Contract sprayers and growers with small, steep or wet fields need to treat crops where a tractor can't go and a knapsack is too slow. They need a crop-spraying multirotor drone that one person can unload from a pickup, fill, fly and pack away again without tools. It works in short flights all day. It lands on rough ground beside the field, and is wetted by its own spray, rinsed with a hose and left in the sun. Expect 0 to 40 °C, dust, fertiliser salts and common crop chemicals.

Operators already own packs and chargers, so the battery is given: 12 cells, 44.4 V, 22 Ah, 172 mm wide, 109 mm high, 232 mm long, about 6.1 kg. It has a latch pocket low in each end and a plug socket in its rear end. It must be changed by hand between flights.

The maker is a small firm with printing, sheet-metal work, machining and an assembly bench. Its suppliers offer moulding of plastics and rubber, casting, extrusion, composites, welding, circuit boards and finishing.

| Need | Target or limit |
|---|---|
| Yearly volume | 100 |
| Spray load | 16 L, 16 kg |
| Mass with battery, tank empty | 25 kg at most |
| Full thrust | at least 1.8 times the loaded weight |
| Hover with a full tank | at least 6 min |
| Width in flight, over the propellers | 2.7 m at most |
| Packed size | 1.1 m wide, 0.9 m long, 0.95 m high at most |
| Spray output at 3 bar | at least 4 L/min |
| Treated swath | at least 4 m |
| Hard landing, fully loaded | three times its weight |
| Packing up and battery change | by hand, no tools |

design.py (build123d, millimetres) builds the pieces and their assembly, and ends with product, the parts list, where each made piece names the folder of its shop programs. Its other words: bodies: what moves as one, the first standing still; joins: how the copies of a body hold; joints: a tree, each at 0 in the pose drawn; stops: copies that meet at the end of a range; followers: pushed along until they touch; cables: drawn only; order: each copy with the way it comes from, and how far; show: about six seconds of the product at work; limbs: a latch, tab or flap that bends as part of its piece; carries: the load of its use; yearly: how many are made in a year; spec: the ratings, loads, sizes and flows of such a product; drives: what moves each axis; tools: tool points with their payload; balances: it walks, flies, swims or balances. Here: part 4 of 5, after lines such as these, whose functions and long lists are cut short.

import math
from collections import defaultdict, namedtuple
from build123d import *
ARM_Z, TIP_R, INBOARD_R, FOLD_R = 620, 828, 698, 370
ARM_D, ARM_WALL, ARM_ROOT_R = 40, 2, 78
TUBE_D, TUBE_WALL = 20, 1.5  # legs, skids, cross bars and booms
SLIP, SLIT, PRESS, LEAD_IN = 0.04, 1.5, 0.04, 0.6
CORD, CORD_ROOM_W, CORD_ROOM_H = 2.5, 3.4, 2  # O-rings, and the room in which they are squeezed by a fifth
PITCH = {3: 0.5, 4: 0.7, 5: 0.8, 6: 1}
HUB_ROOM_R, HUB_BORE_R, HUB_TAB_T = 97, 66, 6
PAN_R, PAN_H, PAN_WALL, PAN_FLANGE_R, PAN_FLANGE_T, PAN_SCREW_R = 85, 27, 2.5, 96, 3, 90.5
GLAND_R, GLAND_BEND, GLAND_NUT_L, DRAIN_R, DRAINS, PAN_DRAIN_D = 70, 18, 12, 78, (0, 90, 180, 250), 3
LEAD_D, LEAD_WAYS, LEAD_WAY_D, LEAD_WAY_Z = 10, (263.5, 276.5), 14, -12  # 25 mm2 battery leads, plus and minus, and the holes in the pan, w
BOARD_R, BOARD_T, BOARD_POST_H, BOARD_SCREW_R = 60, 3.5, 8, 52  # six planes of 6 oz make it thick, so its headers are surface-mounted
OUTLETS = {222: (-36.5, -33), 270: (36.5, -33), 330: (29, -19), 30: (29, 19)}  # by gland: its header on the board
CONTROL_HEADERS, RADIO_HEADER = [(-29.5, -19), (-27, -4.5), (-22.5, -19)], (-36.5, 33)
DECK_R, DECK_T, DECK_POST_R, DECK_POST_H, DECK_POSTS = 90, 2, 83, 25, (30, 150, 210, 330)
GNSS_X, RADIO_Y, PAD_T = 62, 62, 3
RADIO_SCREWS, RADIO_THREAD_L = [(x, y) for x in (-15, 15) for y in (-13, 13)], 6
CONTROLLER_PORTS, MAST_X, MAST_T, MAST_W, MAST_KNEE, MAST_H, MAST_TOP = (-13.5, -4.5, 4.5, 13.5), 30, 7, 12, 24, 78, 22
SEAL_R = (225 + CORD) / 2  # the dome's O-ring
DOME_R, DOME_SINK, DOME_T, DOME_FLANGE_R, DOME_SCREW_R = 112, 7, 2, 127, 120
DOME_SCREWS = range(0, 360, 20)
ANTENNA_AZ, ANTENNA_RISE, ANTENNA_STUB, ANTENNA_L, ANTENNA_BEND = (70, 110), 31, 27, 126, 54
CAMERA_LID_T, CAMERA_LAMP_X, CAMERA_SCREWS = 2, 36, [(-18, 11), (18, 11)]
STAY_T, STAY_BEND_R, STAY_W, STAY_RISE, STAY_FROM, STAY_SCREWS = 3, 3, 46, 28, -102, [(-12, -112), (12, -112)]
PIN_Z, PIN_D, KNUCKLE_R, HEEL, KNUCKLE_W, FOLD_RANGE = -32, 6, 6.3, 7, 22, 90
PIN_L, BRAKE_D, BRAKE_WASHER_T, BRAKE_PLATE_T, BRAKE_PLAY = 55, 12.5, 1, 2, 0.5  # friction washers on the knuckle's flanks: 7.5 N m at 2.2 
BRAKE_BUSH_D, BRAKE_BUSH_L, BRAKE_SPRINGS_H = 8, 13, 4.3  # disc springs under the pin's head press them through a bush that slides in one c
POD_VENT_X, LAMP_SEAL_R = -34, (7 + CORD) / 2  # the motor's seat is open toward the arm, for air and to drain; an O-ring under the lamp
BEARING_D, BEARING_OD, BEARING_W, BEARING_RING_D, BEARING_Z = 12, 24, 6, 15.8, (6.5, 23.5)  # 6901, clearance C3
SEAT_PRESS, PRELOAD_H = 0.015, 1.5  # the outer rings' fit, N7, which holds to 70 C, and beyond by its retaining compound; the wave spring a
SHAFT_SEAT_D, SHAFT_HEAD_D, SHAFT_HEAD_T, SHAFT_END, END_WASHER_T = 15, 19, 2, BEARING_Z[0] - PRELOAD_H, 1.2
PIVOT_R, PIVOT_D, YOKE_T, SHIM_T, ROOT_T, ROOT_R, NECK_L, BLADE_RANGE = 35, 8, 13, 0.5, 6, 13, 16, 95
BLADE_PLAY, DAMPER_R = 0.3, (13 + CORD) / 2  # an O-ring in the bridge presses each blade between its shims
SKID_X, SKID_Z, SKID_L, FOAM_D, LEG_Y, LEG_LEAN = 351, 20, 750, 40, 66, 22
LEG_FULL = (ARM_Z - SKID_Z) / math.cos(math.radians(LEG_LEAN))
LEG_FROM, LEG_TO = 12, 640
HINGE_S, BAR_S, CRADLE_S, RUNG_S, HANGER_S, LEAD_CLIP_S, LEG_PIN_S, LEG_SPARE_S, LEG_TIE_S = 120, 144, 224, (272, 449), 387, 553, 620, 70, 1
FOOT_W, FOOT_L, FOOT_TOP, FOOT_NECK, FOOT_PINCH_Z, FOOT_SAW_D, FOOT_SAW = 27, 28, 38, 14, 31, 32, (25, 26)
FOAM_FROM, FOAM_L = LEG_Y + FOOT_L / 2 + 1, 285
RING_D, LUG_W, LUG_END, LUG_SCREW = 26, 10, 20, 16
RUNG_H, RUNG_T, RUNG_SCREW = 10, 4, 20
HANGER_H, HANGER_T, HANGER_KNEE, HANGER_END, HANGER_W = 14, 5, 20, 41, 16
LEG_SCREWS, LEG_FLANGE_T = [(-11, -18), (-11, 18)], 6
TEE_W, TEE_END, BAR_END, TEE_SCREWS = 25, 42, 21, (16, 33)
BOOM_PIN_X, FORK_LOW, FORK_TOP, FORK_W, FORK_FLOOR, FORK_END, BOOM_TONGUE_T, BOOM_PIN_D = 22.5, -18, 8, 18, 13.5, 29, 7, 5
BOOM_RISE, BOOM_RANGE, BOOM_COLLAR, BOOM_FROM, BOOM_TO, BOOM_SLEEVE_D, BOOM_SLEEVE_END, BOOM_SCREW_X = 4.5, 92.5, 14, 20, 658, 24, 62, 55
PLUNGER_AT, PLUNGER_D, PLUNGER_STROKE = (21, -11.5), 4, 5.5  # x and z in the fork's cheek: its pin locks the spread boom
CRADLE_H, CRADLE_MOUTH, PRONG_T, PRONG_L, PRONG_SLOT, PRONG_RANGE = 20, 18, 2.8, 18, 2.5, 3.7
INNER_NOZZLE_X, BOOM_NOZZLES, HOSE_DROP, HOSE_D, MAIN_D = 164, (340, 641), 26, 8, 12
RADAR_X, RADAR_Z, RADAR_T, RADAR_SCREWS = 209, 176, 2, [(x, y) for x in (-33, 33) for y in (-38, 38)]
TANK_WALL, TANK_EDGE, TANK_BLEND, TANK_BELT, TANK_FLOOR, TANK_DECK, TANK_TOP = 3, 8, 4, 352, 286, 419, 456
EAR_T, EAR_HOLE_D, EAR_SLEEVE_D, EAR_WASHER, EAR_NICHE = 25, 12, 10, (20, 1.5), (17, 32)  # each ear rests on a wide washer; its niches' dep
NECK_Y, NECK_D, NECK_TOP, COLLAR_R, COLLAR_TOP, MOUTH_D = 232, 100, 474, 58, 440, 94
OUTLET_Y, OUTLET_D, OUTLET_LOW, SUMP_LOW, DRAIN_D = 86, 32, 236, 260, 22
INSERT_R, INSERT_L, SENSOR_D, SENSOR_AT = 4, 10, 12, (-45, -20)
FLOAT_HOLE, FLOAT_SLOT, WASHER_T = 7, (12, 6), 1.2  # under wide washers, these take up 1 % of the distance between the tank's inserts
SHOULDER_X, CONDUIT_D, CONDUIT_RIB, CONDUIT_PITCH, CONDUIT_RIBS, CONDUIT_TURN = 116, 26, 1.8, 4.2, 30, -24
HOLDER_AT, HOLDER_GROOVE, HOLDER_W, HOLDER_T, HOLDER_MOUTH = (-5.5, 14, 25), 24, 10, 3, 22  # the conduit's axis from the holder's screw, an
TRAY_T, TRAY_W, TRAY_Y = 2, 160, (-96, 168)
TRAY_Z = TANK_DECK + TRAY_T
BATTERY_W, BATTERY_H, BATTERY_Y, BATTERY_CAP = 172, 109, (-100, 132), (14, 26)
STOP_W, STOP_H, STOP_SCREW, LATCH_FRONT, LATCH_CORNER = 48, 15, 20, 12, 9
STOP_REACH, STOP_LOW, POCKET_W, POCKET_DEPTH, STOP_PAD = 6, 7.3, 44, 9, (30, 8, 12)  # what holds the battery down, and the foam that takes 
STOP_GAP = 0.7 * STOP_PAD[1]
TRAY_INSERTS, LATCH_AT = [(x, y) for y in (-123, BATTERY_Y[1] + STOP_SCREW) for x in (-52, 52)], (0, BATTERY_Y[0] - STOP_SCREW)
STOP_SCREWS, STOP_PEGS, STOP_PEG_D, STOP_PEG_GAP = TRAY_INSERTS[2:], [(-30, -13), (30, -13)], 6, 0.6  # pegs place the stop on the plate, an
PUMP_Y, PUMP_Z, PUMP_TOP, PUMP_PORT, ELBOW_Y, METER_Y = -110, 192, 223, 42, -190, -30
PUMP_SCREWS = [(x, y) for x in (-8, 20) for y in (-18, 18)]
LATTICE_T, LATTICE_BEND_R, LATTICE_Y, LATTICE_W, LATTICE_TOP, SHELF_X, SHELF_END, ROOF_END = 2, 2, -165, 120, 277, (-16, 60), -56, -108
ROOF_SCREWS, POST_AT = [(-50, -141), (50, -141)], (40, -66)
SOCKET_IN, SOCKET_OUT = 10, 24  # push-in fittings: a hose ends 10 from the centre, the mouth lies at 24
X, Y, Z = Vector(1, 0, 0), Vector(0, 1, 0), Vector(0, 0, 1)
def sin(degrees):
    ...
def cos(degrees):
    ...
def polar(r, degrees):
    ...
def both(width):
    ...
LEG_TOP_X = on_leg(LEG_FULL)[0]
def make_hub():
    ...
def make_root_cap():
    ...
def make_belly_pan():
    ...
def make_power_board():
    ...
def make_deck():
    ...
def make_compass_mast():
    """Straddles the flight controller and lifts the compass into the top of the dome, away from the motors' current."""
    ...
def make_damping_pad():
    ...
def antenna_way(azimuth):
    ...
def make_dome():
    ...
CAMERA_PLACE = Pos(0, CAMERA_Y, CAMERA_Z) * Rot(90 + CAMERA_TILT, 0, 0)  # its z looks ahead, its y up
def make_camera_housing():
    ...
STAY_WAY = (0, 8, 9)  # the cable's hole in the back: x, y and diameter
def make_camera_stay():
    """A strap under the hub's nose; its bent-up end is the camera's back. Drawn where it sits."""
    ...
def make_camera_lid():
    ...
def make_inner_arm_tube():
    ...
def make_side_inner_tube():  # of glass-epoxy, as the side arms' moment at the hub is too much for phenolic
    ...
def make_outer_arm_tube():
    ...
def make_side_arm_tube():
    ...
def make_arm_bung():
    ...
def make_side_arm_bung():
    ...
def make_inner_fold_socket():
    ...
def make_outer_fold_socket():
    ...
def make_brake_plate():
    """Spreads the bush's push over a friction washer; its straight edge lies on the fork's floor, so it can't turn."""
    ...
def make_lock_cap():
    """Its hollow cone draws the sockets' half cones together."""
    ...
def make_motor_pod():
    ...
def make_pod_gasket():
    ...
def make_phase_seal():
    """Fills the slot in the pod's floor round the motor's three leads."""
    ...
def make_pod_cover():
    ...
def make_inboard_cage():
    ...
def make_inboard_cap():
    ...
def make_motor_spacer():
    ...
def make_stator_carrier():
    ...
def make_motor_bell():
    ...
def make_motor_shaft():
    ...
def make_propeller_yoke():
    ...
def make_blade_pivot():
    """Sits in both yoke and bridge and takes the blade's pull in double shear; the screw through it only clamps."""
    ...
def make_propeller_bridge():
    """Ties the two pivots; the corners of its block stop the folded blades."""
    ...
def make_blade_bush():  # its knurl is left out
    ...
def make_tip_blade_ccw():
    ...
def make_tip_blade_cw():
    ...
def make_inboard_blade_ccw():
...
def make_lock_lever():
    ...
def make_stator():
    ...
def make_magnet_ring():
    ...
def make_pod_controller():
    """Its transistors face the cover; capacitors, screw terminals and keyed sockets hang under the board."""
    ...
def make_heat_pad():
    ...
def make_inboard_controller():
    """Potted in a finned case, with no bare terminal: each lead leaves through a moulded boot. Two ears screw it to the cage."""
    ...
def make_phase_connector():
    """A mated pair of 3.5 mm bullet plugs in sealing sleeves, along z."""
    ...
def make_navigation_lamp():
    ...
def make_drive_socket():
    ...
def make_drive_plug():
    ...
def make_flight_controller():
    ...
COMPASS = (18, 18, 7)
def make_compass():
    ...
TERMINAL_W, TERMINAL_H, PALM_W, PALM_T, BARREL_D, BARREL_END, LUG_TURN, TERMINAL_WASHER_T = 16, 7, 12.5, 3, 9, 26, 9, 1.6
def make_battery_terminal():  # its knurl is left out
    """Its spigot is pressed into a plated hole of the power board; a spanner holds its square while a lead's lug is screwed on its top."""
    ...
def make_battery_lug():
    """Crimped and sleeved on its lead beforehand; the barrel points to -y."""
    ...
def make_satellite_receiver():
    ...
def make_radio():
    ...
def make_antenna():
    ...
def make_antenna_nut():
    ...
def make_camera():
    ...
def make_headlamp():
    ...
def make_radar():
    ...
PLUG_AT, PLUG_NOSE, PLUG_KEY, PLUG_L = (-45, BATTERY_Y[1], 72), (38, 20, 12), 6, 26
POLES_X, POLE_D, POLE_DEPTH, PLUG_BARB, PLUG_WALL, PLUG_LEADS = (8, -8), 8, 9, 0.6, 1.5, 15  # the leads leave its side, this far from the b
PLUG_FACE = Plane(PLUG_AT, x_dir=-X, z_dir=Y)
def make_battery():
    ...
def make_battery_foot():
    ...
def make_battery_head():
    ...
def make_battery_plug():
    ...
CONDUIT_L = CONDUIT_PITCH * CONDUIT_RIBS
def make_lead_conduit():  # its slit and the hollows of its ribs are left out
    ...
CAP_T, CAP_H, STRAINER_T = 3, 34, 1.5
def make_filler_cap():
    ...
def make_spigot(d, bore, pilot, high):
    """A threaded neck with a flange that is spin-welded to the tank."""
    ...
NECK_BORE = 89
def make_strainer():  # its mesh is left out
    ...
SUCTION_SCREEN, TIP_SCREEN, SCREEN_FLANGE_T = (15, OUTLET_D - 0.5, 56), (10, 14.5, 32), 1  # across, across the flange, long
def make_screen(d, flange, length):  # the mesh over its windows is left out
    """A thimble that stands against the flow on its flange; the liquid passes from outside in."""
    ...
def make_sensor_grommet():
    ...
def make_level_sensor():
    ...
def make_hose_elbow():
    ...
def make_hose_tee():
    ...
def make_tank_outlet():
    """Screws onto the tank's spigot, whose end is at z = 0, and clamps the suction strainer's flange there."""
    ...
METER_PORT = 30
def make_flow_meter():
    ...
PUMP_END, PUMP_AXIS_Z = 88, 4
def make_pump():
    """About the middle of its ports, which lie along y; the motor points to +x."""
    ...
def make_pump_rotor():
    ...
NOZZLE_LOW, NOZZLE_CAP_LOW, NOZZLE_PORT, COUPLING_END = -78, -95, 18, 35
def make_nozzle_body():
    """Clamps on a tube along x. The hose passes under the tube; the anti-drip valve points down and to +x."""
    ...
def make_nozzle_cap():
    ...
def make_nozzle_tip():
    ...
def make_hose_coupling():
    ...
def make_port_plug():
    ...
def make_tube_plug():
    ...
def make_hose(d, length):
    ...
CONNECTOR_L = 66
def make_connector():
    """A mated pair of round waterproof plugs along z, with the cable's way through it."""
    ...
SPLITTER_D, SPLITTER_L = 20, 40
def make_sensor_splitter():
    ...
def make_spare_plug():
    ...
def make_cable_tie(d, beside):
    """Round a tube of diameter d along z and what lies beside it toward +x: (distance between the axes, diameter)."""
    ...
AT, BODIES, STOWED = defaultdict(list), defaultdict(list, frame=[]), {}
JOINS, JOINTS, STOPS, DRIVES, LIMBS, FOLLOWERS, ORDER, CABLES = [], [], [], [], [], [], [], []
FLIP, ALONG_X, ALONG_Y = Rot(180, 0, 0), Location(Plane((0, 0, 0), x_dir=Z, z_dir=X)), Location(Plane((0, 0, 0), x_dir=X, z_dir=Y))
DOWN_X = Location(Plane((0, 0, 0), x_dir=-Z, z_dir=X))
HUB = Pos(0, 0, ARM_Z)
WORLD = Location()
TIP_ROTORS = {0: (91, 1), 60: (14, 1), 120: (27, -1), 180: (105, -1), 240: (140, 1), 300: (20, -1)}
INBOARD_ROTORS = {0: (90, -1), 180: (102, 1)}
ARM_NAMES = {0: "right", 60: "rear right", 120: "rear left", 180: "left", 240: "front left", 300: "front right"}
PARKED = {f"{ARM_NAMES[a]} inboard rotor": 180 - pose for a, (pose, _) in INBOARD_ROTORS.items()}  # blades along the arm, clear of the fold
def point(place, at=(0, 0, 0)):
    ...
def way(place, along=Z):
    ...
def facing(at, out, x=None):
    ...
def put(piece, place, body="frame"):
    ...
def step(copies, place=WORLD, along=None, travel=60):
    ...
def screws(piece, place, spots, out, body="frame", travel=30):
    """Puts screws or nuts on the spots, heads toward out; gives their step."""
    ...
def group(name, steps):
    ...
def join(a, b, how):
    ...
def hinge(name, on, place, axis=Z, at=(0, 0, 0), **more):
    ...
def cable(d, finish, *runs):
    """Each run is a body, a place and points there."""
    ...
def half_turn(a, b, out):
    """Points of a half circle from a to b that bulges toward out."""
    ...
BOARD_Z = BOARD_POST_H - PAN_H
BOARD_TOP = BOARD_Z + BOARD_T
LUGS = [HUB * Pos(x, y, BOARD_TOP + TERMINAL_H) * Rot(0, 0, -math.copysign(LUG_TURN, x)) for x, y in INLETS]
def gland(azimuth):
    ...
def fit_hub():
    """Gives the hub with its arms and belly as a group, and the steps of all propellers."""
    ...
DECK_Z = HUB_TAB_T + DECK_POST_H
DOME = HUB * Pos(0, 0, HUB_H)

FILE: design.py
def fit_top():
    """Gives the steps of the flight electronics and the dome."""
    deck, top = put("Deck", HUB * Pos(0, 0, DECK_Z)), DECK_Z + DECK_T
    units = [step(deck)]
    for piece, x, y in (("Flight controller", 0, 0), ("Satellite receiver", GNSS_X, 0), ("Satellite receiver", -GNSS_X, 0)):
        pad, unit = put("Damping pad", HUB * Pos(x, y, top)), put(piece, HUB * Pos(x, y, top + PAD_T))
        join(pad, deck, "glue"), join(unit, pad, "glue")
        units += [step(pad, HUB, Z), step(unit, HUB, Z)]
    # The radio is screwed flat on the deck over heat paste; deck and standoffs lead its heat to the hub, in the rotors' wash.
    units += [step(put("Radio", HUB * Pos(0, RADIO_Y, top)), HUB, Z), screws("Button screw M3x6", HUB, [(x, RADIO_Y + y, DECK_Z) for x, y in RADIO_SCREWS], -Z)]
    mast, compass = put("Compass mast", HUB * Pos(0, 0, top)), put("Compass", HUB * Pos(0, 0, top + MAST_H))
    join(compass, mast, "glue")
    units += [step(mast, HUB, Z), screws("Tapping screw 2.9x9.5", HUB, [(x, 0, DECK_Z) for x in both(2 * MAST_X)], -Z), step(compass, HUB, Z, 20)]
    steps = [screws("Deck standoff", HUB, [(*polar(DECK_POST_R, a), HUB_TAB_T) for a in DECK_POSTS], Z), step(group("deck", units), HUB, Z),
             screws("Cap screw M3x8", HUB, [(*polar(DECK_POST_R, a), top) for a in DECK_POSTS], Z)]
    canopy = [step(put("Dome", DOME))]
    for a in ANTENNA_AZ:
        out = antenna_way(a)
        up = Vector(math.copysign(0.17, out.X), 0.1, 1)
        seat = DOME * facing(out * (DOME_R + 0.25) - Z * DOME_SINK, out, up - out * up.dot(out))
        canopy += [step(put("Antenna", seat), seat, Z, 20), screws("Antenna nut", seat, [(0, 0, -DOME_T - 0.35)], -Z, travel=12)]
        # The lead's loop lets the dome stand 170 higher, for a hand to reach the radio's sockets.
        loop = [(11, RADIO_Y, top + 21), (11, RADIO_Y - 2, 68), (14, 46, 88), (28, 24, 99), (50, 18, 94), (58, 34, 80), (42, 44, 66), (24, 56, 60)]
        cable(1.8, "black plastic", ("frame", HUB, [(math.copysign(x, out.X), y, z) for x, y, z in loop]), ("frame", seat, [(0, 0, -18), (0, 0, -8)]))
    return steps + [step(put("Dome seal", DOME * Pos(0, 0, -CORD_ROOM_H / 2)), HUB, Z, 80), step(group("canopy", canopy), HUB, Z, 120), screws("Button screw M3x6", DOME, [(*polar(DOME_SCREW_R, a), DOME_T) for a in DOME_SCREWS], Z, travel=130)]


def hose(piece, a, b, ends, body="frame"):
    copy = put(piece, facing(a, Vector(b) - Vector(a)), body)
    for end in ends:
        join(copy, end, "press")  # the fitting's toothed collet grips it until the collar is pushed in
    return copy


def fit_nozzle(place, body, last=False):
    """place: on the tube's axis, x toward the middle of the craft. Gives the nozzle as a group, its body and its two couplings, the inner one first."""
    parts = [put(piece, place, body) for piece in ("Nozzle body", "Nozzle tip", "Nozzle cap")]
    ports = [put("Hose coupling", place * Pos(0, 0, -HOSE_DROP), body), put("Port plug" if last else "Hose coupling", place * Pos(0, 0, -HOSE_DROP) * Rot(0, 0, 180), body)]
    steps = [step(parts[0]), step(put("Tip strainer", place * Pos(0, 0, NOZZLE_LOW), body), place, -Z, 40), step(parts[1], place, -Z, 20), step(parts[2], place, -Z, 50)]
    return group(f"nozzle {len(AT['Nozzle body'])}", steps + [step(ports[0], place, X, 20), step(ports[1], place, -X, 20)]), parts[0], ports


BAR_HOSE_L = INNER_NOZZLE_X - COUPLING_END + 13 - SOCKET_IN
BOOM_HOSE_L = BOOM_NOZZLES[1] - BOOM_NOZZLES[0] - 2 * (COUPLING_END - 13)
HOSE_Z = BAR_Z - HOSE_DROP


def fit_boom(side, leg, fork):
    """leg: the place of the fork. Gives the steps that hang one half of the boom there."""
    name = f"{'right' if side > 0 else 'left'} boom"
    at = leg * Pos(BOOM_PIN_X, 0, 0) * Rot(0, BOOM_DROOP, 0)
    root, tube, plug = put("Boom root", at, name), put("Boom tube", at * Pos(BOOM_FROM, 0, 0) * ALONG_X, name), put("Tube plug", at * Pos(BOOM_TO, 0, 0) * ALONG_X, name)
    nozzles = [fit_nozzle(at * Pos(x, 0, 0) * Rot(0, 0, 180), name, x == BOOM_NOZZLES[1]) for x in BOOM_NOZZLES]
    ends = [point(at, (x, 0, -HOSE_DROP)) for x in (BOOM_NOZZLES[0] + COUPLING_END - 13, BOOM_NOZZLES[1] - COUPLING_END + 13)]
    link = hose("Boom hose", *ends, [nozzles[0][2][1], nozzles[1][2][0]], name)
    tie = put("Hose tie", at * Pos(72, 0, 0) * DOWN_X, name)
    join(plug, tube, "press"), join(root, tube, "glue"), join(tie, tube, "tie")
    for nozzle in nozzles:
        join(nozzle[1], tube, "clamp")
    boom = group(name, [step(tube), step(root, at, -X), screws("Cap screw M3x5", at, [(BOOM_SCREW_X, 0, BOOM_SLEEVE_D / 2)], Z, name), step(nozzles[0][0], at, X, 360), step(link, at, X, 40),
                        step(nozzles[1][0], at, X, 60), step(plug, at, X, 20), {"put": [tie], "in_place": "tied"}])
    pin, nut = screws("Cap screw M5x25", leg, [(BOOM_PIN_X, -FORK_W / 2, 0)], -Y, travel=40), screws("Lock nut M5", leg, [(BOOM_PIN_X, FORK_W / 2, 0)], Y)
    # Spread, the boom lies on its heel and the plunger keeps it from rising into the inboard rotor; folded, it is clipped in the cradle.
    seat, lock = leg * facing((PLUNGER_AT[0], FORK_W / 2, PLUNGER_AT[1]), Y), name + " plunger"
    plunger = [put("Plunger body", seat), put("Plunger pin", seat, lock)]
    JOINTS.append({"name": lock, "type": "slide", "on": "frame", "moves": lock, "at": point(seat), "axis": way(seat), "range": [0, PLUNGER_STROKE], "holds_by": plunger})
    STOPS.extend({"joint": lock, "at": end, "between": plunger[::-1]} for end in (0, PLUNGER_STROKE))
    hinge(name, "frame", at, -Y, range=[0, BOOM_RANGE], holds_by=[plunger[1], root], after={**PARKED, lock: PLUNGER_STROKE})
    STOPS.append({"joint": name, "at": 0, "between": [root, fork]})
    x, y = side * (INNER_NOZZLE_X + COUPLING_END), -LEG_Y
    cable(HOSE_D, "clear", ("frame", WORLD, [(x - side * 12, y, HOSE_Z), (x + side * 6, y, HOSE_Z - 1), (side * 246, y - 14, 82), (side * 296, y - 24, 48), (side * 343, y - 24, 78)]),
          (name, at, [(44, -side * 8, -26), (72, 0, -14.4), (90, 0, -14.8), (170, 0, -19), (BOOM_NOZZLES[0] - COUPLING_END - 20, 0, -HOSE_DROP), (BOOM_NOZZLES[0] - COUPLING_END + 12, 0, -HOSE_DROP)]))
    return [step(boom, at, X), pin, nut, step(plunger, seat, Z, 30)], tube


def lug_screw(place, lug, z):
    return screws("Cap screw M3x10", place, [(lug * (LUG_SCREW + 0.5), -LUG_W / 2, z)], -Y)


def nylon_lug_screw(place):
    return screws("Tapping screw 2.9x13", place, [(-LUG_SCREW - 1, -NYLON_LUG_SEAT, 0)], -Y)


def fit_cradle(name, place, tube):
    """Gives the cradle of the boom of this name; the boom's tube pushes its prongs apart."""
    cradle = put("Boom cradle", place)
    STOPS.append({"joint": name, "at": BOOM_RANGE, "between": [tube, cradle]})
    for k, s in enumerate((-1, 1), 1):
        prong, (near, far) = f"{name} prong {k}", sorted((s * (CRADLE_MOUTH / 2 - 0.5), s * (PRONG_Y + 1)))
        LIMBS.append({"name": prong, "of": cradle, "box": [[PRONG_FROM + PRONG_SLOT / 2, near, -CRADLE_H], [PRONG_TO + 1, far, CRADLE_H]],
                      "at": point(place, (PRONG_FROM, s * (PRONG_Y - PRONG_T / 2), 0)), "axis": way(place, s * Z), "range": [0, PRONG_RANGE]})
        FOLLOWERS.append({"joint": prong, "between": [prong, tube], "toward": -1})
    return cradle


def fit_side(side):
    """Gives the two legs of a side with their skid as a group, the steps that follow later, its cross tees and its legs, front first."""
    half = Rot(0, 0, 0 if side > 0 else 180)
    middle = half * Pos(SKID_X, 0, SKID_Z) * Rot(0, -LEG_LEAN, 0)
    skid = put("Skid", middle * Pos(0, -SKID_L / 2, 0) * ALONG_Y)
    steps, later, tees, legs, tops = [step(skid)], defaultdict(list), [], [], []
    for fore in (-1, 1):
        y = fore * side * LEG_Y
        at, outward = middle * Pos(0, y, 0), Y * (y / LEG_Y)
        foot, leg = put("Skid tee", at), put("Leg", at * Pos(0, 0, LEG_FROM))
        sleeve = put("Skid sleeve", middle * facing(outward * FOAM_FROM, outward))
        join(foot, leg, "clamp"), join(sleeve, skid, "glue")
        steps += [step(foot, at, outward, 340), screws("Button screw M3x5", at, [(FOOT_W / 2, 0, 0)], X), step(sleeve, at, outward, 320), step(leg, at, Z), lug_screw(at, 1, FOOT_PINCH_Z)]
        if fore < 0:
            fork = put("Boom fork", at * Pos(0, 0, HINGE_S))
            join(fork, leg, "clamp")
            steps += [step(fork, at, Z, 540), screws("Button screw M3x5", at, [(0, -RING_D / 2, HINGE_S + FORK_PINCH_Z)], -Y), lug_screw(at * Pos(0, 0, HINGE_S), -1, FORK_PINCH_Z)]
            later["boom"], boom_tube = fit_boom(side, at * Pos(0, 0, HINGE_S), fork)
        bar = half * Pos(BAR_X, y, BAR_Z)
        tees.append(put("Cross tee", bar))
        join(tees[-1], leg, "clamp")
        steps.append(step(tees[-1], at, Z, 520))
        later["bars"] += [screws("Button screw M3x30", Pos(0, fore * LEG_Y, BAR_Z), [(side * (BAR_X - x), -TEE_W / 2, 0) for x in TEE_SCREWS], -Y, travel=45),
                          screws("Lock nut M3", Pos(0, fore * LEG_Y, BAR_Z), [(side * (BAR_X - x), TEE_W / 2, 0) for x in TEE_SCREWS], Y)]
        if fore < 0:
            cradle = fit_cradle(f"{'right' if side > 0 else 'left'} boom", at * Pos(0, 0, CRADLE_S), boom_tube)
            join(cradle, leg, "clamp")
            steps += [step(cradle, at, Z, 440), screws("Tapping screw 2.9x9.5", at, [(0, -CRADLE_BOSS, CRADLE_S)], -Y), nylon_lug_screw(at * Pos(0, 0, CRADLE_S))]
        hanger, top = put("Tank hanger", at * Pos(0, 0, HANGER_S)), half * Pos(LEG_TOP_X, y, ARM_Z)
        socket = put("Leg socket", at * Pos(0, 0, LEG_FULL))
        join(hanger, leg, "clamp"), join(socket, leg, "clamp")
        steps += [step(hanger, at, Z, 280), screws("Button screw M3x5", at, [(0, RING_D / 2, HANGER_S + HANGER_H / 2)], Y), lug_screw(at * Pos(0, 0, HANGER_S), 1, HANGER_H / 2)]
        ear, under = Pos(side * EAR_X, fore * LEG_Y, EAR_Z), -EAR_T - EAR_WASHER[1]
        later["tank"] += [step(put("Ear sleeve", ear * Pos(0, 0, -EAR_T)), ear, -Z, 90), step(put("Ear washer", ear * Pos(0, 0, under)), ear, -Z), screws("Cap screw M5x40", ear, [(0, 0, under)], -Z, travel=100),
                          step(put("Hanger washer", ear * Pos(0, 0, HANGER_T)), ear, Z, 12), screws("Lock nut M5", ear, [(0, 0, HANGER_T + 1)], Z, travel=12)]
        if fore < 0 and side < 0:
            clip = put("Lead clip", at * Pos(0, 0, LEAD_CLIP_S))
            join(clip, leg, "clamp")
            steps += [step(clip, at, Z, 100), nylon_lug_screw(at * Pos(0, 0, LEAD_CLIP_S))]
        later["tops"] += [step(socket, at, Z), lug_screw(at, -1, LEG_FULL + LEG_SOCKET_PINCH), screws("Button screw M3x5", at, [(RING_D / 2, 0, LEG_PIN_S)], X)]
        later["hub"].append(screws("Cap screw M4x14", top, [(x, y, -LEG_FLANGE_T) for x, y in LEG_SCREWS], -Z))
        legs.append(leg)
    for s in RUNG_S:
        for turn in (0, 180):
            at = middle * Pos(0, 0, s - RUNG_H / 2) * Rot(0, 0, turn)
            strap = put("Rung strap", at)
            steps.append(step(strap, at, X, 30))
            for leg in legs:
                join(strap, leg, "clamp")
        steps += [screws("Button screw M3x8", middle * Pos(0, 0, s - RUNG_H / 2) * Rot(0, 0, turn), [RUNG_BORES[0].at], X) for turn in (0, 180)]
    return group(f"{'right' if side > 0 else 'left'} gear", steps), later, tees, legs


CONNECTOR_R = TUBE_D / 2 + 10
SPLITTER = Pos(120, -LEG_Y, BAR_Z + CONNECTOR_R)

def fit_bars(tees):
    """Gives the cross bars as groups, the front one with its nozzles and the sensors' splitter, the steps of the radar, and the tee of the hoses."""
    groups, radar = [], []
    for k, y in enumerate(both(2 * LEG_Y)):
        bar, at = put("Cross bar", Pos(-BAR_L / 2, y, BAR_Z) * ALONG_X), Pos(RADAR_X, y, BAR_Z)
        steps = [step(bar)]
        for side in tees:
            join(side[k], bar, "clamp")
        if y < 0:
            tee = put("Hose tee", Pos(0, y, HOSE_Z))
            for side in (1, -1):
                nozzle, body, ports = fit_nozzle(Pos(side * INNER_NOZZLE_X, y, BAR_Z) * Rot(0, 0, 90 + 90 * side), "frame")
                link = hose("Bar hose", (side * SOCKET_IN, y, HOSE_Z), (side * (SOCKET_IN + BAR_HOSE_L), y, HOSE_Z), [tee, ports[0]])
                join(body, bar, "clamp")
                steps += [step(nozzle, WORLD, X, 160), step(link, WORLD, -X, 30), step(tee, WORLD, -X, 30)] if side > 0 else [step(link, WORLD, -X, 30), step(nozzle, WORLD, -X, 160)]
            splitter, tie = put("Sensor splitter", SPLITTER * ALONG_X), put("Connector tie", SPLITTER * Pos(0, 0, -CONNECTOR_R) * ALONG_X)
            join(splitter, tie, "tie"), join(tie, bar, "tie")
            steps += [step(splitter, WORLD, Z, 30), {"put": [tie], "in_place": "tied"}]
        clamp = put("Radar clamp", at)
        join(clamp, bar, "clamp")
        groups.append(group(f"cross bar {k + 1}", steps + [step(clamp, WORLD, X, 100), screws("Tapping screw 2.9x13", at, [(0, -NYLON_LUG_SEAT, -LUG_SCREW - 1)], -Y)]))
    at = Pos(RADAR_X, 0, RADAR_Z)
    unit = group("radar", [step(put("Radar plate", at)), step(put("Height radar", at), at, -Z), screws("Button screw M3x8", at, [(x, y, RADAR_T) for x, y in RADAR_SCREWS], Z)])
    radar = [step(unit, at, Z, 40), screws("Tapping screw 2.9x9.5", at, [(0, y + e, RADAR_T) for y in both(2 * LEG_Y) for e in both(2 * RADAR_CLAMP_SCREW_Y)], Z)]
    return groups, radar, tee


SPACER_L = TANK_FLOOR - LATTICE_TOP
POST_L = TANK_FLOOR - PUMP_TOP - LATTICE_T
PORT_IN = SOCKET_OUT - SOCKET_IN
HOSES = {  # ends along y or z
    "Suction hose": ((0, OUTLET_Y - SOCKET_IN, PUMP_Z), (0, METER_Y + METER_PORT - PORT_IN, PUMP_Z)),
    "Meter hose": ((0, METER_Y - METER_PORT + PORT_IN, PUMP_Z), (0, PUMP_Y + PUMP_PORT - PORT_IN, PUMP_Z)),
    "Pump hose": ((0, PUMP_Y - PUMP_PORT + PORT_IN, PUMP_Z), (0, ELBOW_Y + SOCKET_IN, PUMP_Z)),
    "Drop hose": ((0, ELBOW_Y, PUMP_Z - SOCKET_IN), (0, ELBOW_Y, HOSE_Z + SOCKET_IN)),
    "Feed hose": ((0, ELBOW_Y + SOCKET_IN, HOSE_Z), (0, -LEG_Y - SOCKET_IN, HOSE_Z))}


HOLDER = Pos(-SHOULDER_X, LEG_Y, TANK_TOP) * Rot(0, 0, CONDUIT_TURN)


def fit_tank(tee):
    """Gives the tank with pump, battery plate and battery as a group, and the step of the pressure line."""
    tank = put("Tank", WORLD)
    steps = [step(tank)]
    for seat in INSERT_SEATS:
        insert = put("Tank insert", seat)
        join(insert, tank, "press")
        steps.append(step(insert, seat, Z, 20))
    sensor, outlet = put("Level sensor", Pos(*SENSOR_AT, TANK_FLOOR)), put("Tank outlet", Pos(0, OUTLET_Y, OUTLET_LOW))
    neck, spigot = put("Filler neck", Pos(0, NECK_Y, COLLAR_TOP)), put("Outlet spigot", Pos(0, OUTLET_Y, SUMP_LOW) * FLIP)
    grommet = put("Sensor grommet", Pos(*SENSOR_AT, TANK_FLOOR))
    join(grommet, tank, "press"), join(sensor, grommet, "press"), join(neck, tank, "weld"), join(spigot, tank, "weld")
    steps += [step(neck, WORLD, Z, 20), step(spigot, WORLD, -Z, 20), step(grommet, WORLD, -Z, 20)]
    at = Pos(0, PUMP_Y, PUMP_Z)
    pump, rotor, bracket, meter = put("Pump", at), put("Pump rotor", at * Pos(0, 0, PUMP_AXIS_Z), "pump"), put("Pump bracket", WORLD), put("Flow meter", Pos(0, METER_Y, PUMP_Z))
    hinge("pump", "frame", at, X, (PUMP_END / 2, 0, PUMP_AXIS_Z))
    DRIVES.append({"joint": "pump", "by": [pump, rotor], "rated": 0.2, "peak": 0.5, "speed": 21000})
    elbows = [put("Hose elbow", Pos(0, ELBOW_Y, PUMP_Z) * Rot(0, 180, 0)), put("Hose elbow", Pos(0, ELBOW_Y, HOSE_Z))]
    lines = [hose(piece, *ends, fittings) for (piece, ends), fittings in zip(HOSES.items(), ([outlet, meter], [meter, pump], [pump, elbows[0]], elbows, [elbows[1], tee]))]
    screen = put("Suction strainer", Pos(0, OUTLET_Y, OUTLET_LOW - SCREEN_FLANGE_T))
    steps += [step(sensor, WORLD, -Z, 30), step(screen, WORLD, -Z, 70), step(outlet, WORLD, -Z, 30), *[step(c, WORLD, -Y, 30) for c in (lines[0], meter, lines[1])],
              screws("Shelf standoff", Pos(*POST_AT, TANK_FLOOR) * FLIP, [(0, 0, 0)], Z), step([put("Roof spacer", Pos(x, y, LATTICE_TOP)) for x, y in ROOF_SCREWS], WORLD, -Z, 20)]
    unit = group("pump unit", [step(bracket), step([pump, rotor], WORLD, -Z), screws("Cap screw M3x8", at, [(x, y, PUMP_TOP + LATTICE_T - PUMP_Z) for x, y in PUMP_SCREWS], Z)])
    seats = [(x, y, LATTICE_TOP - LATTICE_T - WASHER_T) for x, y in ROOF_SCREWS] + [(*POST_AT, PUMP_TOP - WASHER_T)]
    steps += [step(unit, WORLD, -Y, 160), step([put("Wide washer", Pos(*at)) for at in seats], WORLD, -Z, 20), screws("Cap screw M5x20", WORLD, seats[:2], -Z, travel=90), screws("Button screw M5x10", WORLD, seats[2:], -Z),
              step(put("Battery plate", Pos(0, 0, TRAY_Z - TRAY_T)), WORLD, Z), step(put("Conduit holder", HOLDER), WORLD, Z), screws("Button screw M5x10", HOLDER, [(0, 0, HOLDER_T)], Z, travel=70),
              step(put("Strainer", Pos(0, NECK_Y, NECK_TOP)), WORLD, Z, 90), step(put("Filler cap", Pos(0, NECK_Y, NECK_TOP + STRAINER_T)), WORLD, Z)]
    line = group("pressure line", [step(elbows[0]), step(lines[2], WORLD, Y, 30), step(lines[3], WORLD, -Z, 30), step(elbows[1], WORLD, -Z, 30), step(lines[4], WORLD, Y, 30)])
    deck = Pos(0, 0, TRAY_Z)
    pack, plug = [put(piece, deck) for piece in ("Battery", "Battery foot", "Battery head")], put("Battery plug", deck * Location(PLUG_FACE))
    stop = put("Battery stop", deck * Pos(0, BATTERY_Y[1], 0) * Rot(0, 0, 180))
    pads = [put("Battery pad", deck * facing((x, BATTERY_Y[1] + STOP_GAP, STOP_H - STOP_PAD[2] / 2), -Y, X)) for x in both(2 * STOP_PAD_X)]
    join(plug, pack[2], "snap"), join(pads[0], stop, "glue"), join(pads[1], stop, "glue")
    at = deck * Pos(*LATCH_AT)
    latch, bush = put("Battery latch", at, "battery latch"), put("Latch bush", at)
    ring, washer = put("Latch ring", at * Pos(0, 0, LATCH_SEAT + CORD_ROOM_H / 2)), put("Latch washer", at * Pos(0, 0, LATCH_BUSH_L))
    hinge("battery latch", "frame", at, range=[0, LATCH_RANGE], holds_by=[ring, latch])
    STOPS.extend({"joint": "battery latch", "at": end, "between": [latch, pack[1]]} for end in (0, LATCH_RANGE))
    battery = [step(group("battery stop", [step(stop), step(pads, WORLD, -Y, 20)]), WORLD, Z, 130), step([put("Wide washer", deck * Pos(x, y, STOP_H)) for x, y in STOP_SCREWS], WORLD, Z, 20),
               screws("Button screw M5x25", deck, [(x, y, STOP_H + WASHER_T) for x, y in STOP_SCREWS], Z, travel=35),
               {"put": pack, "path": [[0, -STOP_REACH - 1, 0], [0, 0, 20], [0, -330, 0]]}, step(latch, WORLD, -Y), *[step(c, WORLD, Z, 30) for c in (bush, ring, washer)],
               screws("Button screw M5x25", at, [(0, 0, LATCH_BUSH_L + LATCH_WASHER_T)], Z, travel=35), step(plug, WORLD, Y, 24)]
    return group("tank", steps + battery), step(line, WORLD, -Y)


def from_outlet(azimuth, *over):
    """From its header on the power board over the board's edge, down through a gland of the pan and out of its elbow. The header's plug is pushed onto its contacts afterwards."""
    start, edge = (*OUTLETS[azimuth], HUB_TAB_T / 2), (*polar(HUB_BORE_R - 3.5, azimuth), HUB_TAB_T / 2)
    arch = [*over, edge] if over else half_turn(start, edge, Z)
    elbow = [(GLAND_BEND * (1 - cos(a)), 0, GLAND_BEND * sin(a)) for a in (0, 30, 60, 90)] + [(GLAND_BEND + GLAND_NUT_L, 0, GLAND_BEND)]
    return ("frame", HUB, [(*OUTLETS[azimuth], BOARD_TOP + 8), *arch, (*polar(GLAND_R, azimuth), BOARD_Z - 1)]), ("frame", gland(azimuth), elbow)


def fit_battery_leads():
    """Plus, minus and the battery's data lead: out of the pan's front, round the left front leg, through its clip and back along the battery in a corrugated conduit,
    then straight into the side of the plug, clear of the filler cap. Gives the conduit's step."""
    clip, plug = Rot(0, 0, 180) * Pos(SKID_X, LEG_Y, SKID_Z) * Rot(0, -LEG_LEAN, 0) * Pos(0, 0, LEAD_CLIP_S), Pos(0, 0, TRAY_Z) * Location(PLUG_FACE)
    conduit = HOLDER * facing(Vector(HOLDER_AT) - Y * HOLDER_GROOVE * CONDUIT_PITCH, Y, X)
    side = PLUG_NOSE[0] / 2 + PLUG_WALL
    loops = ([(-22, -118, 601), (-54, -140, 585), (-96, -140, 579), (-130, -118, 579), (-143, -84, 584), (-144, -50, 577)],
             [(1, -124, 597), (-36, -147, 577), (-90, -146, 568), (-136, -122, 568), (-153, -90, 577), (-149, -57, 567)])
    for k, (lug, azimuth, loop, seat) in enumerate(zip(LUGS, LEAD_WAYS, loops, LEAD_SEATS[::-1])):
        high = (0.5 - k) * (LEAD_D + 0.4)
        cable(LEAD_D, ("red silicone", "black silicone")[k], ("frame", lug, [(0, -BARREL_END, BARREL_D / 2)]), ("frame", HUB, [(*polar(PAN_R + r, azimuth), LEAD_WAY_Z) for r in (-14, -5, 2, 8)]),
              ("frame", WORLD, loop), ("frame", clip, [(*seat, z) for z in (12, 5, -5, -12)]), ("frame", WORLD, [(-164 - 5 * k, -30 - 12 * k, 500 - 12 * k)]),
              ("frame", conduit, [(0, -high, z) for z in (0, 10, CONDUIT_L - 10, CONDUIT_L)]), ("frame", plug, [(side + x, high + z, PLUG_LEADS + y) for x, y, z in ((26, -9, 3), (8, -0.6, 0.3), (0, 0, 0))]))
    cable(3, "#d98a1c plastic", *from_outlet(222), ("frame", WORLD, [(-100, -98, 568), (-138, -102, 558), (-157, -78, 561), (-157, -52, 558)]), ("frame", clip, [(23, -22, 0)]),
          ("frame", WORLD, [(-179, -33, 492)]), ("frame", conduit, [(-7, 0, z) for z in (0, 10, CONDUIT_L - 10, CONDUIT_L)]), ("frame", plug, [(side + x, z, PLUG_LEADS + y) for x, y, z in ((31, -3, 3), (8, 6.6, 0.3), (0, 7, 0))]))
    return {"put": [put("Lead conduit", conduit)], "in_place": "opened"}


# by gland: how far up the right front leg the connector lies, and how far round it; the way to the leg; radius, angle and height down the leg; the way on to the load
LEG_TIE_AT = -130
LEG_CABLES = {
    330: (490, -100, [(79, -82, 579), (94, -98, 591), (116, -96, 590)], [(27, -100, 445), (27, -80, 370), (30, -125, 260), (26, -140, 220), (13.3, LEG_TIE_AT - 13, LEG_TIE_S)],
          [(270, -92, 160), (240, -100, 150), (180, -100, 150), (132, -98, 172), (140, -84, 194), (160, -92, 178), (136, -104, 158), (108, -104, 178), (PUMP_END, PUMP_Y, 182)]),
    30: (456, -30, [(112, 14, 573), (138, -22, 566), (158, -66, 550)], [(27, -30, 408), (27, -62, 333), (30, -108, 260), (26, -122, 220), (13.3, LEG_TIE_AT + 13, LEG_TIE_S)],
         [(275, -97, 165), (240, -102, 157), (196, -98, 166), (168, -76, 178), point(SPLITTER, (SPLITTER_L / 2 + 10, 2, 3)), point(SPLITTER, (SPLITTER_L / 2, 2, 3))])}


def fit_harness(front_leg):
    """The leads outside the arms. Gives the steps of the conduit, and of the connectors on the right front leg."""
    top, leg, steps = DECK_Z + DECK_T + PAD_T, Pos(SKID_X, -LEG_Y, SKID_Z) * Rot(0, -LEG_LEAN, 0), [fit_battery_leads()]
    cable(4, "black plastic", *from_outlet(270, (33, -27, 10), (14, -28, 20), (2, -48, 19)), ("frame", WORLD, [(32, -114, 577), (36, -146, 598), (32, -168, 636)]), ("frame", CAMERA_PLACE, [(0, STAY_WAY[1], -18), (0, STAY_WAY[1], -STAY_T), (0, STAY_WAY[1], CAMERA_LID_T), (0, STAY_WAY[1] - 2, 8.5)]))
    for x in (-1, 1):
        for y, finish in ((-4, "red plastic"), (0, "black plastic")):
            cable(1.2, finish, ("frame", CAMERA_PLACE, [(x * 9.5, y - 2, 12), (x * 18, y - 2, 7), (x * (CAMERA_LAMP_X - 6), y, 6), (x * CAMERA_LAMP_X, y, 10)]))
    for azimuth, (s, turn, over, down, onward) in LEG_CABLES.items():
        beside = leg * Pos(0, 0, s) * Rot(0, 0, turn)
        connector, tie = put("Connector", beside * Pos(CONNECTOR_R, 0, 0)), put("Connector tie", beside * Pos(0, 0, 51))
        join(connector, tie, "tie"), join(tie, front_leg, "tie")
        steps += [step(connector, beside, X), {"put": [tie], "in_place": "tied"}]
        cable(6, "black plastic", *from_outlet(azimuth), ("frame", WORLD, over), ("frame", beside, [(CONNECTOR_R, 0, z) for z in (CONNECTOR_L + 8, CONNECTOR_L, 0, -8)]),
              ("frame", leg, [(*polar(r, a), z) for r, a, z in down]), ("frame", WORLD, onward))
    tie = put("Leg tie", leg * Pos(0, 0, LEG_TIE_S) * Rot(0, 0, LEG_TIE_AT))
    join(tie, front_leg, "tie")
    steps.append({"put": [tie], "in_place": "tied"})
    for (y, z), onward in (((-4, 0), [(78, -62, 180), (46, -38, 192), (14, METER_Y, PUMP_Z + 4)]),  # the splitter's leads to flow meter, level sensor and radar
                           ((0, 4), [(78, -58, 190), (68, -48, 214), (66, -46, 246), (20, -34, 250), (-34, -22, 250), (*SENSOR_AT, 262), (*SENSOR_AT, TANK_FLOOR - 12)]),
                           ((4, 0), [(80, -50, 171), (88, -26, 168), (130, -10, 167), (RADAR_X - 29, 0, 167)])):
        cable(3, "black plastic", ("frame", SPLITTER, [(-SPLITTER_L / 2 - k, y, z) for k in (0, 6)]), ("frame", WORLD, onward))
    spare = facing((106, -100, 122), (-1, 0, -1))  # the lead for a spreader hangs free
    cable(5, "black plastic", ("frame", SPLITTER, [(SPLITTER_L / 2, -4, 1)]), ("frame", WORLD, [(150, -80, 174), (146, -98, 164), (128, -100, 146)]), ("frame", spare, [(0, 0, -6), (0, 0, 4)]))
    steps.append(step(put("Spare plug", spare), spare, Z, 30))
    for (x, y), port in zip(CONTROL_HEADERS, CONTROLLER_PORTS):  # two cables with four throttles and a supply each, and one for pump and sensors
        cable(4, "grey plastic", ("frame", HUB, [(x, y, BOARD_TOP + 8), (0.8 * x, y - 3, 12), (port, -42, 20), (port, -60, DECK_Z - 2), (port, -59, top + 4), (port, -48, top + 9), (port, -34, top + 8.5)]))
    cable(3, "grey plastic", ("frame", HUB, [(*RADIO_HEADER, BOARD_TOP + 8), (-35, 38, 14), (-33, 44, DECK_Z), (-30, 54, top + 4), (-20, RADIO_Y, top + 4.5)]))
    for x in (-1, 1):
        cable(3, "black plastic", ("frame", HUB, [(x * CONTROLLER_PORTS[3], 34, top + 8.5), (x * 21, 41, top + 8.5), (x * 36, 34, top + 7), (x * (GNSS_X - 17), 17, top + 6)]))
    cable(3, "black plastic", ("frame", HUB, [(CONTROLLER_PORTS[2], 34, top + 8.5), (CONTROLLER_PORTS[2], RADIO_Y - 18, top + 7.5)]))
    high = top - PAD_T + MAST_H + COMPASS[2] / 2
    cable(2, "black plastic", ("frame", HUB, [(CONTROLLER_PORTS[1], 34, top + 8.5), (CONTROLLER_PORTS[1], 40, top + 14), (-4, 38, top + 36), (0, 22, high - 8), (0, COMPASS[1] / 2, high)]))
    return steps


def assemble():
    airframe, propellers = fit_hub()
    (right, right_later, right_tees, right_legs), (left, left_later, left_tees, _) = fit_side(1), fit_side(-1)
    later = {key: right_later[key] + left_later[key] for key in ("tops", "hub", "boom")}
    bars, radar, tee = fit_bars([right_tees, left_tees])
    tank, line = fit_tank(tee)
    ORDER.extend([step(right), *[step(bar, WORLD, -X) for bar in bars], *right_later["bars"], *radar, {"put": [tank], "path": [[0, 0, -2], [-45, 0, 0], [0, -620, 0]]}, *right_later["tank"],
                  step(left, WORLD, -X), *left_later["bars"], *left_later["tank"], line, *later["tops"], step(airframe, WORLD, Z, 150), *later["hub"], *later["boom"]])
    ORDER.extend([*fit_harness(right_legs[0]), *fit_top(), *propellers])


def copies(piece, shape):
    return [place * shape for place in AT[piece]]


def hose_piece(piece):
    return make_hose(MAIN_D, round(math.dist(*HOSES[piece]), 1))


assemble()

if __name__ == "__main__":
    assembly = Compound(children=[
        *copies("Hub", make_hub()),  # Hub
        *copies("Root cap", make_root_cap()),  # Root cap
        *copies("Belly pan", make_belly_pan()),  # Belly pan
        *copies("Power board", make_power_board()),  # Power board
        *copies("Deck", make_deck()),  # Deck
        *copies("Compass mast", make_compass_mast()),  # Compass mast
        *copies("Damping pad", make_damping_pad()),  # Damping pad
        *copies("Dome", make_dome()),  # Dome
        *copies("Camera housing", make_camera_housing()),  # Camera housing
        *copies("Camera lid", make_camera_lid()),  # Camera lid
        *copies("Camera stay", make_camera_stay()),  # Camera stay
        *copies("Inner arm tube", make_inner_arm_tube()),  # Inner arm tube
        *copies("Side inner tube", make_side_inner_tube()),  # Side inner tube
        *copies("Outer arm tube", make_outer_arm_tube()),  # Outer arm tube
        *copies("Side arm tube", make_side_arm_tube()),  # Side arm tube
        *copies("Arm bung", make_arm_bung()),  # Arm bung
        *copies("Side arm bung", make_side_arm_bung()),  # Side arm bung
        *copies("Inner fold socket", make_inner_fold_socket()),  # Inner fold socket
        *copies("Outer fold socket", make_outer_fold_socket()),  # Outer fold socket
        *copies("Brake plate", make_brake_plate()),  # Brake plate
        *copies("Lock cap", make_lock_cap()),  # Lock cap
        *copies("Motor pod", make_motor_pod()),  # Motor pod
        *copies("Pod cover", make_pod_cover()),  # Pod cover
        *copies("Pod gasket", make_pod_gasket()),  # Pod gasket
        *copies("Phase seal", make_phase_seal()),  # Phase seal
        *copies("Inboard cage", make_inboard_cage()),  # Inboard cage
        *copies("Inboard cap", make_inboard_cap()),  # Inboard cap
        *copies("Motor spacer", make_motor_spacer()),  # Motor spacer
        *copies("Stator carrier", make_stator_carrier()),  # Stator carrier
        *copies("Motor bell", make_motor_bell()),  # Motor bell
        *copies("Motor shaft", make_motor_shaft()),  # Motor shaft
        *copies("Propeller yoke", make_propeller_yoke()),  # Propeller yoke
        *copies("Propeller bridge", make_propeller_bridge()),  # Propeller bridge
        *copies("Inboard yoke", make_propeller_yoke()),  # Inboard yoke
        *copies("Inboard bridge", make_propeller_bridge()),  # Inboard bridge
        *copies("Blade pivot", make_blade_pivot()),  # Blade pivot
        *copies("Tip blade CCW", make_tip_blade_ccw()),  # Tip blade CCW
        *copies("Tip blade CW", make_tip_blade_cw()),  # Tip blade CW
        *copies("Inboard blade CCW", make_inboard_blade_ccw()),  # Inboard blade CCW
        *copies("Inboard blade CW", make_inboard_blade_cw()),  # Inboard blade CW
        *copies("Leg", make_leg()),  # Leg
        *copies("Skid", make_skid()),  # Skid
        *copies("Cross bar", make_cross_bar()),  # Cross bar
        *copies("Boom tube", make_boom_tube()),  # Boom tube
        *copies("Skid sleeve", make_skid_sleeve()),  # Skid sleeve
        *copies("Skid tee", make_skid_tee()),  # Skid tee
        *copies("Rung strap", make_rung_strap()),  # Rung strap
        *copies("Tank hanger", make_tank_hanger()),  # Tank hanger
        *copies("Boom fork", make_boom_fork()),  # Boom fork
        *copies("Boom root", make_boom_root()),  # Boom root
        *copies("Leg socket", make_leg_socket()),  # Leg socket
        *copies("Cross tee", make_cross_tee()),  # Cross tee
        *copies("Boom cradle", make_boom_cradle()),  # Boom cradle
        *copies("Lead clip", make_lead_clip()),  # Lead clip
        *copies("Radar clamp", make_radar_clamp()),  # Radar clamp
        *copies("Radar plate", make_radar_plate()),  # Radar plate
        *copies("Tank", make_tank()),  # Tank
        *copies("Battery plate", make_battery_plate()),  # Battery plate
        *copies("Battery stop", make_battery_stop()),  # Battery stop
        *copies("Conduit holder", make_conduit_holder()),  # Conduit holder
        *copies("Battery pad", make_battery_pad()),  # Battery pad
        *copies("Battery latch", make_battery_latch()),  # Battery latch
        *copies("Pump bracket", make_pump_bracket()),  # Pump bracket
        *copies("Stator", make_stator()),  # Stator
        *copies("Magnet ring", make_magnet_ring()),  # Magnet ring
        *copies("Bearing outer ring", make_bearing_outer_ring()),  # Bearing outer ring
        *copies("Bearing inner ring", make_bearing_inner_ring()),  # Bearing inner ring
        *copies("Shaft washer", make_ring(5.3, 15, END_WASHER_T)),  # Shaft washer
        *copies("Preload spring", make_ring(BEARING_D + 0.2, 15, PRELOAD_H)),  # Preload spring
        *copies("Blade shim", make_ring(PIVOT_D + 0.2, 22, SHIM_T)),  # Blade shim
        *copies("Blade damper", make_o_ring(DAMPER_R)),  # Blade damper
        *copies("Blade bush", make_blade_bush()),  # Blade bush
        *copies("Root pin", make_root_pin()),  # Root pin
        *copies("Plunger body", make_plunger_body()),  # Plunger body
        *copies("Plunger pin", make_plunger_pin()),  # Plunger pin
        *copies("Latch bush", make_ring(5.3, LATCH_BUSH_D, LATCH_BUSH_L)),  # Latch bush
        *copies("Latch ring", make_o_ring((LATCH_BUSH_D + CORD) / 2)),  # Latch ring
        *copies("Latch washer", make_ring(5.3, 15, LATCH_WASHER_T)),  # Latch washer
        *copies("Blade screw", make_screw("ISO4762", 4, 25)),  # Blade screw
        *copies("Fold pin", make_shoulder_screw(PIN_L)),  # Fold pin
        *copies("Brake washer", make_ring(PIN_D + 0.2, BRAKE_D, BRAKE_WASHER_T)),  # Brake washer
        *copies("Brake bush", make_ring(PIN_D + 0.02, BRAKE_BUSH_D - SLIP, BRAKE_BUSH_L)),  # Brake bush
        *copies("Brake springs", make_brake_springs()),  # Brake springs
        *copies("Lock lever", make_lock_lever()),  # Lock lever
        *copies("Pod controller", make_pod_controller()),  # Pod controller
        *copies("Heat pad", make_heat_pad()),  # Heat pad
        *copies("Inboard controller", make_inboard_controller()),  # Inboard controller
        *copies("Phase connector", make_phase_connector()),  # Phase connector
        *copies("Navigation lamp", make_navigation_lamp()),  # Navigation lamp
        *copies("Lamp seal", make_o_ring(LAMP_SEAL_R)),  # Lamp seal
        *copies("Drive socket", make_drive_socket()),  # Drive socket
        *copies("Drive plug", make_drive_plug()),  # Drive plug
        *copies("Flight controller", make_flight_controller()),  # Flight controller
        *copies("Satellite receiver", make_satellite_receiver()),  # Satellite receiver
        *copies("Compass", make_compass()),  # Compass
        *copies("Radio", make_radio()),  # Radio
        *copies("Antenna", make_antenna()),  # Antenna
        *copies("Antenna nut", make_antenna_nut()),  # Antenna nut
        *copies("Camera", make_camera()),  # Camera
        *copies("Headlamp", make_headlamp()),  # Headlamp
        *copies("Height radar", make_radar()),  # Height radar
        *copies("Battery", make_battery()),  # Battery
        *copies("Battery foot", make_battery_foot()),  # Battery foot
        *copies("Battery head", make_battery_head()),  # Battery head
        *copies("Battery plug", make_battery_plug()),  # Battery plug
        *copies("Lead conduit", make_lead_conduit()),  # Lead conduit
        *copies("Battery terminal", make_battery_terminal()),  # Battery terminal
        *copies("Battery lug", make_battery_lug()),  # Battery lug
        *copies("Terminal washer", make_ring(6.4, 12, TERMINAL_WASHER_T)),  # Terminal washer
        *copies("Filler cap", make_filler_cap()),  # Filler cap
        *copies("Filler neck", make_spigot(NECK_D, NECK_BORE, MOUTH_D, NECK_TOP - COLLAR_TOP)),  # Filler neck
        *copies("Outlet spigot", make_spigot(OUTLET_D, 16, DRAIN_D, SUMP_LOW - OUTLET_LOW)),  # Outlet spigot
        *copies("Strainer", make_strainer()),  # Strainer
        *copies("Suction strainer", make_screen(*SUCTION_SCREEN)),  # Suction strainer
        *copies("Tip strainer", make_screen(*TIP_SCREEN)),  # Tip strainer
        *copies("Level sensor", make_level_sensor()),  # Level sensor
        *copies("Sensor grommet", make_sensor_grommet()),  # Sensor grommet
        *copies("Tank outlet", make_tank_outlet()),  # Tank outlet
        *copies("Tank insert", make_tank_insert()),  # Tank insert

        *copies("Ear sleeve", make_ring(5.3, EAR_SLEEVE_D, EAR_T)),  # Ear sleeve
        *copies("Ear washer", make_ring(5.3, *EAR_WASHER)),  # Ear washer
        *copies("Hanger washer", make_ring(5.3, 10, 1)),  # Hanger washer
        *copies("Wide washer", make_ring(5.3, 15, WASHER_T)),  # Wide washer
        *copies("Flow meter", make_flow_meter()),  # Flow meter
        *copies("Pump", make_pump()),  # Pump
        *copies("Pump rotor", make_pump_rotor()),  # Pump rotor
        *copies("Hose elbow", make_hose_elbow()),  # Hose elbow
        *copies("Hose tee", make_hose_tee()),  # Hose tee
        *copies("Suction hose", hose_piece("Suction hose")),  # Suction hose
        *copies("Meter hose", hose_piece("Meter hose")),  # Meter hose
        *copies("Pump hose", hose_piece("Pump hose")),  # Pump hose
        *copies("Drop hose", hose_piece("Drop hose")),  # Drop hose
        *copies("Feed hose", hose_piece("Feed hose")),  # Feed hose
        *copies("Bar hose", make_hose(HOSE_D, BAR_HOSE_L)),  # Bar hose
        *copies("Boom hose", make_hose(HOSE_D, BOOM_HOSE_L)),  # Boom hose
        *copies("Nozzle body", make_nozzle_body()),  # Nozzle body
        *copies("Nozzle cap", make_nozzle_cap()),  # Nozzle cap
        *copies("Nozzle tip", make_nozzle_tip()),  # Nozzle tip
        *copies("Hose coupling", make_hose_coupling()),  # Hose coupling
        *copies("Port plug", make_port_plug()),  # Port plug
        *copies("Tube plug", make_tube_plug()),  # Tube plug
        *copies("Connector", make_connector()),  # Connector
        *copies("Sensor splitter", make_sensor_splitter()),  # Sensor splitter
        *copies("Spare plug", make_spare_plug()),  # Spare plug
        *copies("Connector tie", make_cable_tie(TUBE_D, (TUBE_D / 2 + 10, 20))),  # Connector tie
        *copies("Arm tie", make_cable_tie(ARM_D, (ARM_D / 2 - 3.5, 17))),  # Arm tie
        *copies("Hose tie", make_cable_tie(TUBE_D, ((TUBE_D + HOSE_D) / 2 + 0.2, HOSE_D + 0.4))),  # Hose tie
        *copies("Leg tie", make_cable_tie(TUBE_D, (13.3, 12.6))),  # Leg tie
        *copies("Cable gland", make_gland()),  # Cable gland
        *copies("Gland nut", make_gland_nut()),  # Gland nut
        *copies("Cable sleeve", make_cable_sleeve()),  # Cable sleeve
        *copies("Arm grommet", make_arm_grommet()),  # Arm grommet
        *copies("Dome seal", make_o_ring(SEAL_R)),  # Dome seal
        *copies("Nose grommet", make_nose_grommet()),  # Nose grommet
        *copies("Lead grommet", make_lead_grommet()),  # Lead grommet
        *copies("Cable bush", make_cable_bush()),  # Cable bush
        *copies("Board standoff", make_ring(3, 4.2, BOARD_POST_H)),  # Board standoff
        *copies("Deck standoff", make_post(3, 5.5, DECK_POST_H, 6)),  # Deck standoff
        *copies("Shelf standoff", make_post(5, 8, POST_L, 8)),  # Shelf standoff
        *copies("Roof spacer", make_ring(5.3, 10, SPACER_L)),  # Roof spacer
        *copies("Cap screw M3x5", make_screw("ISO4762", 3, 5)),  # Cap screw M3x5
        *copies("Cap screw M3x8", make_screw("ISO4762", 3, 8)),  # Cap screw M3x8
        *copies("Cap screw M3x10", make_screw("ISO4762", 3, 10)),  # Cap screw M3x10
        *copies("Cap screw M3x12", make_screw("ISO4762", 3, 12)),  # Cap screw M3x12
        *copies("Cap screw M3x16", make_screw("ISO4762", 3, 16)),  # Cap screw M3x16
        *copies("Cap screw M3x18", make_screw("ISO4762", 3, 18)),  # Cap screw M3x18
        *copies("Cap screw M4x10", make_screw("ISO4762", 4, 10)),  # Cap screw M4x10
        *copies("Cap screw M4x14", make_screw("ISO4762", 4, 14)),  # Cap screw M4x14
        *copies("Cap screw M4x16", make_screw("ISO4762", 4, 16)),  # Cap screw M4x16
        *copies("Cap screw M4x30", make_screw("ISO4762", 4, 30)),  # Cap screw M4x30
        *copies("Cap screw M5x20", make_screw("ISO4762", 5, 20)),  # Cap screw M5x20
        *copies("Cap screw M5x25", make_screw("ISO4762", 5, 25)),  # Cap screw M5x25
        *copies("Cap screw M5x40", make_screw("ISO4762", 5, 40)),  # Cap screw M5x40
        *copies("Cap screw M6x10", make_screw("ISO4762", 6, 10)),  # Cap screw M6x10
        *copies("Button screw M3x5", make_screw("ISO7380", 3, 5)),  # Button screw M3x5
        *copies("Button screw M3x6", make_screw("ISO7380", 3, 6)),  # Button screw M3x6
        *copies("Button screw M3x8", make_screw("ISO7380", 3, 8)),  # Button screw M3x8
        *copies("Button screw M3x10", make_screw("ISO7380", 3, 10)),  # Button screw M3x10
        *copies("Button screw M3x30", make_screw("ISO7380", 3, 30)),  # Button screw M3x30
        *copies("Button screw M5x10", make_screw("ISO7380", 5, 10)),  # Button screw M5x10
        *copies("Button screw M5x25", make_screw("ISO7380", 5, 25)),  # Button screw M5x25
        *copies("Tapping screw 2.9x9.5", make_screw("TAPPING", 2.9, 9.5)),  # Tapping screw 2.9x9.5
        *copies("Tapping screw 2.9x13", make_screw("TAPPING", 2.9, 13)),  # Tapping screw 2.9x13
        *copies("Lock nut M3", make_lock_nut(3)),  # Lock nut M3
        *copies("Lock nut M5", make_lock_nut(5)),  # Lock nut M5
    ])


def thread(male, d, z0, z1, at=(0, 0), pitch=None):
    return {"male": male, "d": d, "pitch": pitch or PITCH[d], "from": [*at, z0], "to": [*at, z1]}


def port_thread(male, side, z=0):
    return {"male": male, "d": 8, "pitch": 1, "from": [side * NOZZLE_PORT, 0, z], "to": [side * (NOZZLE_PORT - (7 if male else 9)), 0, z]}


def made(folder, material, finish, **more):
    return {"folder": folder, "material": material, "finish": finish, **more}


def bought(name, finish, material, grams=None, **more):
    return {"bought": name, "finish": finish, "material": material, **({"grams": grams} if grams else {}), **more}


def stainless(name):
    return {"bought": name, "finish": "stainless steel", "material": "stainless steel 304"}


SPIN = {f"{ARM_NAMES[a]}{kind} rotor": hand for kind, rotors in (("", TIP_ROTORS), (" inboard", INBOARD_ROTORS)) for a, (_, hand) in rotors.items()}

product = {
    "name": "16 L crop-spraying multirotor with six arms and eight rotors",
    "yearly": 100,
    "pieces": {
        "Hub": made("hub", "aluminium 6061-T6", "#0a6fa8 anodised aluminium"),
        "Root cap": made("root_cap", "aluminium 6061-T6", "#1b1b1d anodised aluminium"),
        "Belly pan": made("belly_pan", "aluminium 6061-T6", "#0a6fa8 anodised aluminium"),
        "Power board": made("power_board", "FR4", "green"),
        "Deck": made("deck", "aluminium 5052-H32", "aluminium"),
        "Compass mast": made("compass_mast", "PA12", "#1d1d1f plastic"),
        "Damping pad": made("damping_pad", "foam", "dark grey foam"),
        "Dome": made("dome", "ASA", "#0b63b5 plastic"),
        "Camera housing": made("camera_housing", "PA12", "#2b2c30 plastic"),
        "Camera lid": made("camera_lid", "PA12", "#2b2c30 plastic"),
        "Camera stay": made("camera_stay", "aluminium 5052-H32", "#1b1b1d anodised aluminium"),
        "Inner arm tube": made("inner_arm_tube", "phenolic laminate", "#333335 plastic"),
        "Side inner tube": made("side_inner_tube", "FR4", "#333335 plastic"),
        "Outer arm tube": made("outer_arm_tube", "phenolic laminate", "#333335 plastic"),
        "Side arm tube": made("side_arm_tube", "phenolic laminate", "#333335 plastic"),
        "Arm bung": made("arm_bung", "rubber EPDM", "black rubber"),
        "Side arm bung": made("side_arm_bung", "rubber EPDM", "black rubber"),
        "Inner fold socket": made("inner_fold_socket", "aluminium 6061-T6", "#1b1b1d anodised aluminium"),
        "Outer fold socket": made("outer_fold_socket", "aluminium 6061-T6", "#1b1b1d anodised aluminium"),
        "Brake plate": made("brake_plate", "stainless steel 304", "stainless steel"),
        "Lock cap": made("lock_cap", "aluminium 6061-T6", "#1b1b1d anodised aluminium"),
        "Motor pod": made("motor_pod", "aluminium 6061-T6", "#1b1b1d anodised aluminium"),
        "Pod cover": made("pod_cover", "aluminium 6061-T6", "#1b1b1d anodised aluminium"),
        "Pod gasket": made("pod_gasket", "rubber EPDM", "black rubber"),
        "Phase seal": made("phase_seal", "rubber EPDM", "black rubber"),
        "Inboard cage": made("inboard_cage", "aluminium 6061-T6", "#0a6fa8 anodised aluminium"),
        "Inboard cap": made("inboard_cap", "aluminium 6061-T6", "#0a6fa8 anodised aluminium"),
        "Motor spacer": made("motor_spacer", "aluminium 6061-T6", "#a5122a anodised aluminium"),
        "Stator carrier": made("stator_carrier", "aluminium 6061-T6", "#1b1b1d anodised aluminium"),
        "Motor bell": made("motor_bell", "aluminium 6061-T6", "#1b1b1d anodised aluminium"),
        "Motor shaft": made("motor_shaft", "stainless steel 303", "stainless steel"),
        "Propeller yoke": made("propeller_yoke", "aluminium 6061-T6", "aluminium"),
        "Propeller bridge": made("propeller_bridge", "aluminium 6061-T6", "aluminium"),
        "Inboard yoke": made("propeller_yoke", "aluminium 6061-T6", "#1b1b1d anodised aluminium"),
        "Inboard bridge": made("propeller_bridge", "aluminium 6061-T6", "#1b1b1d anodised aluminium"),
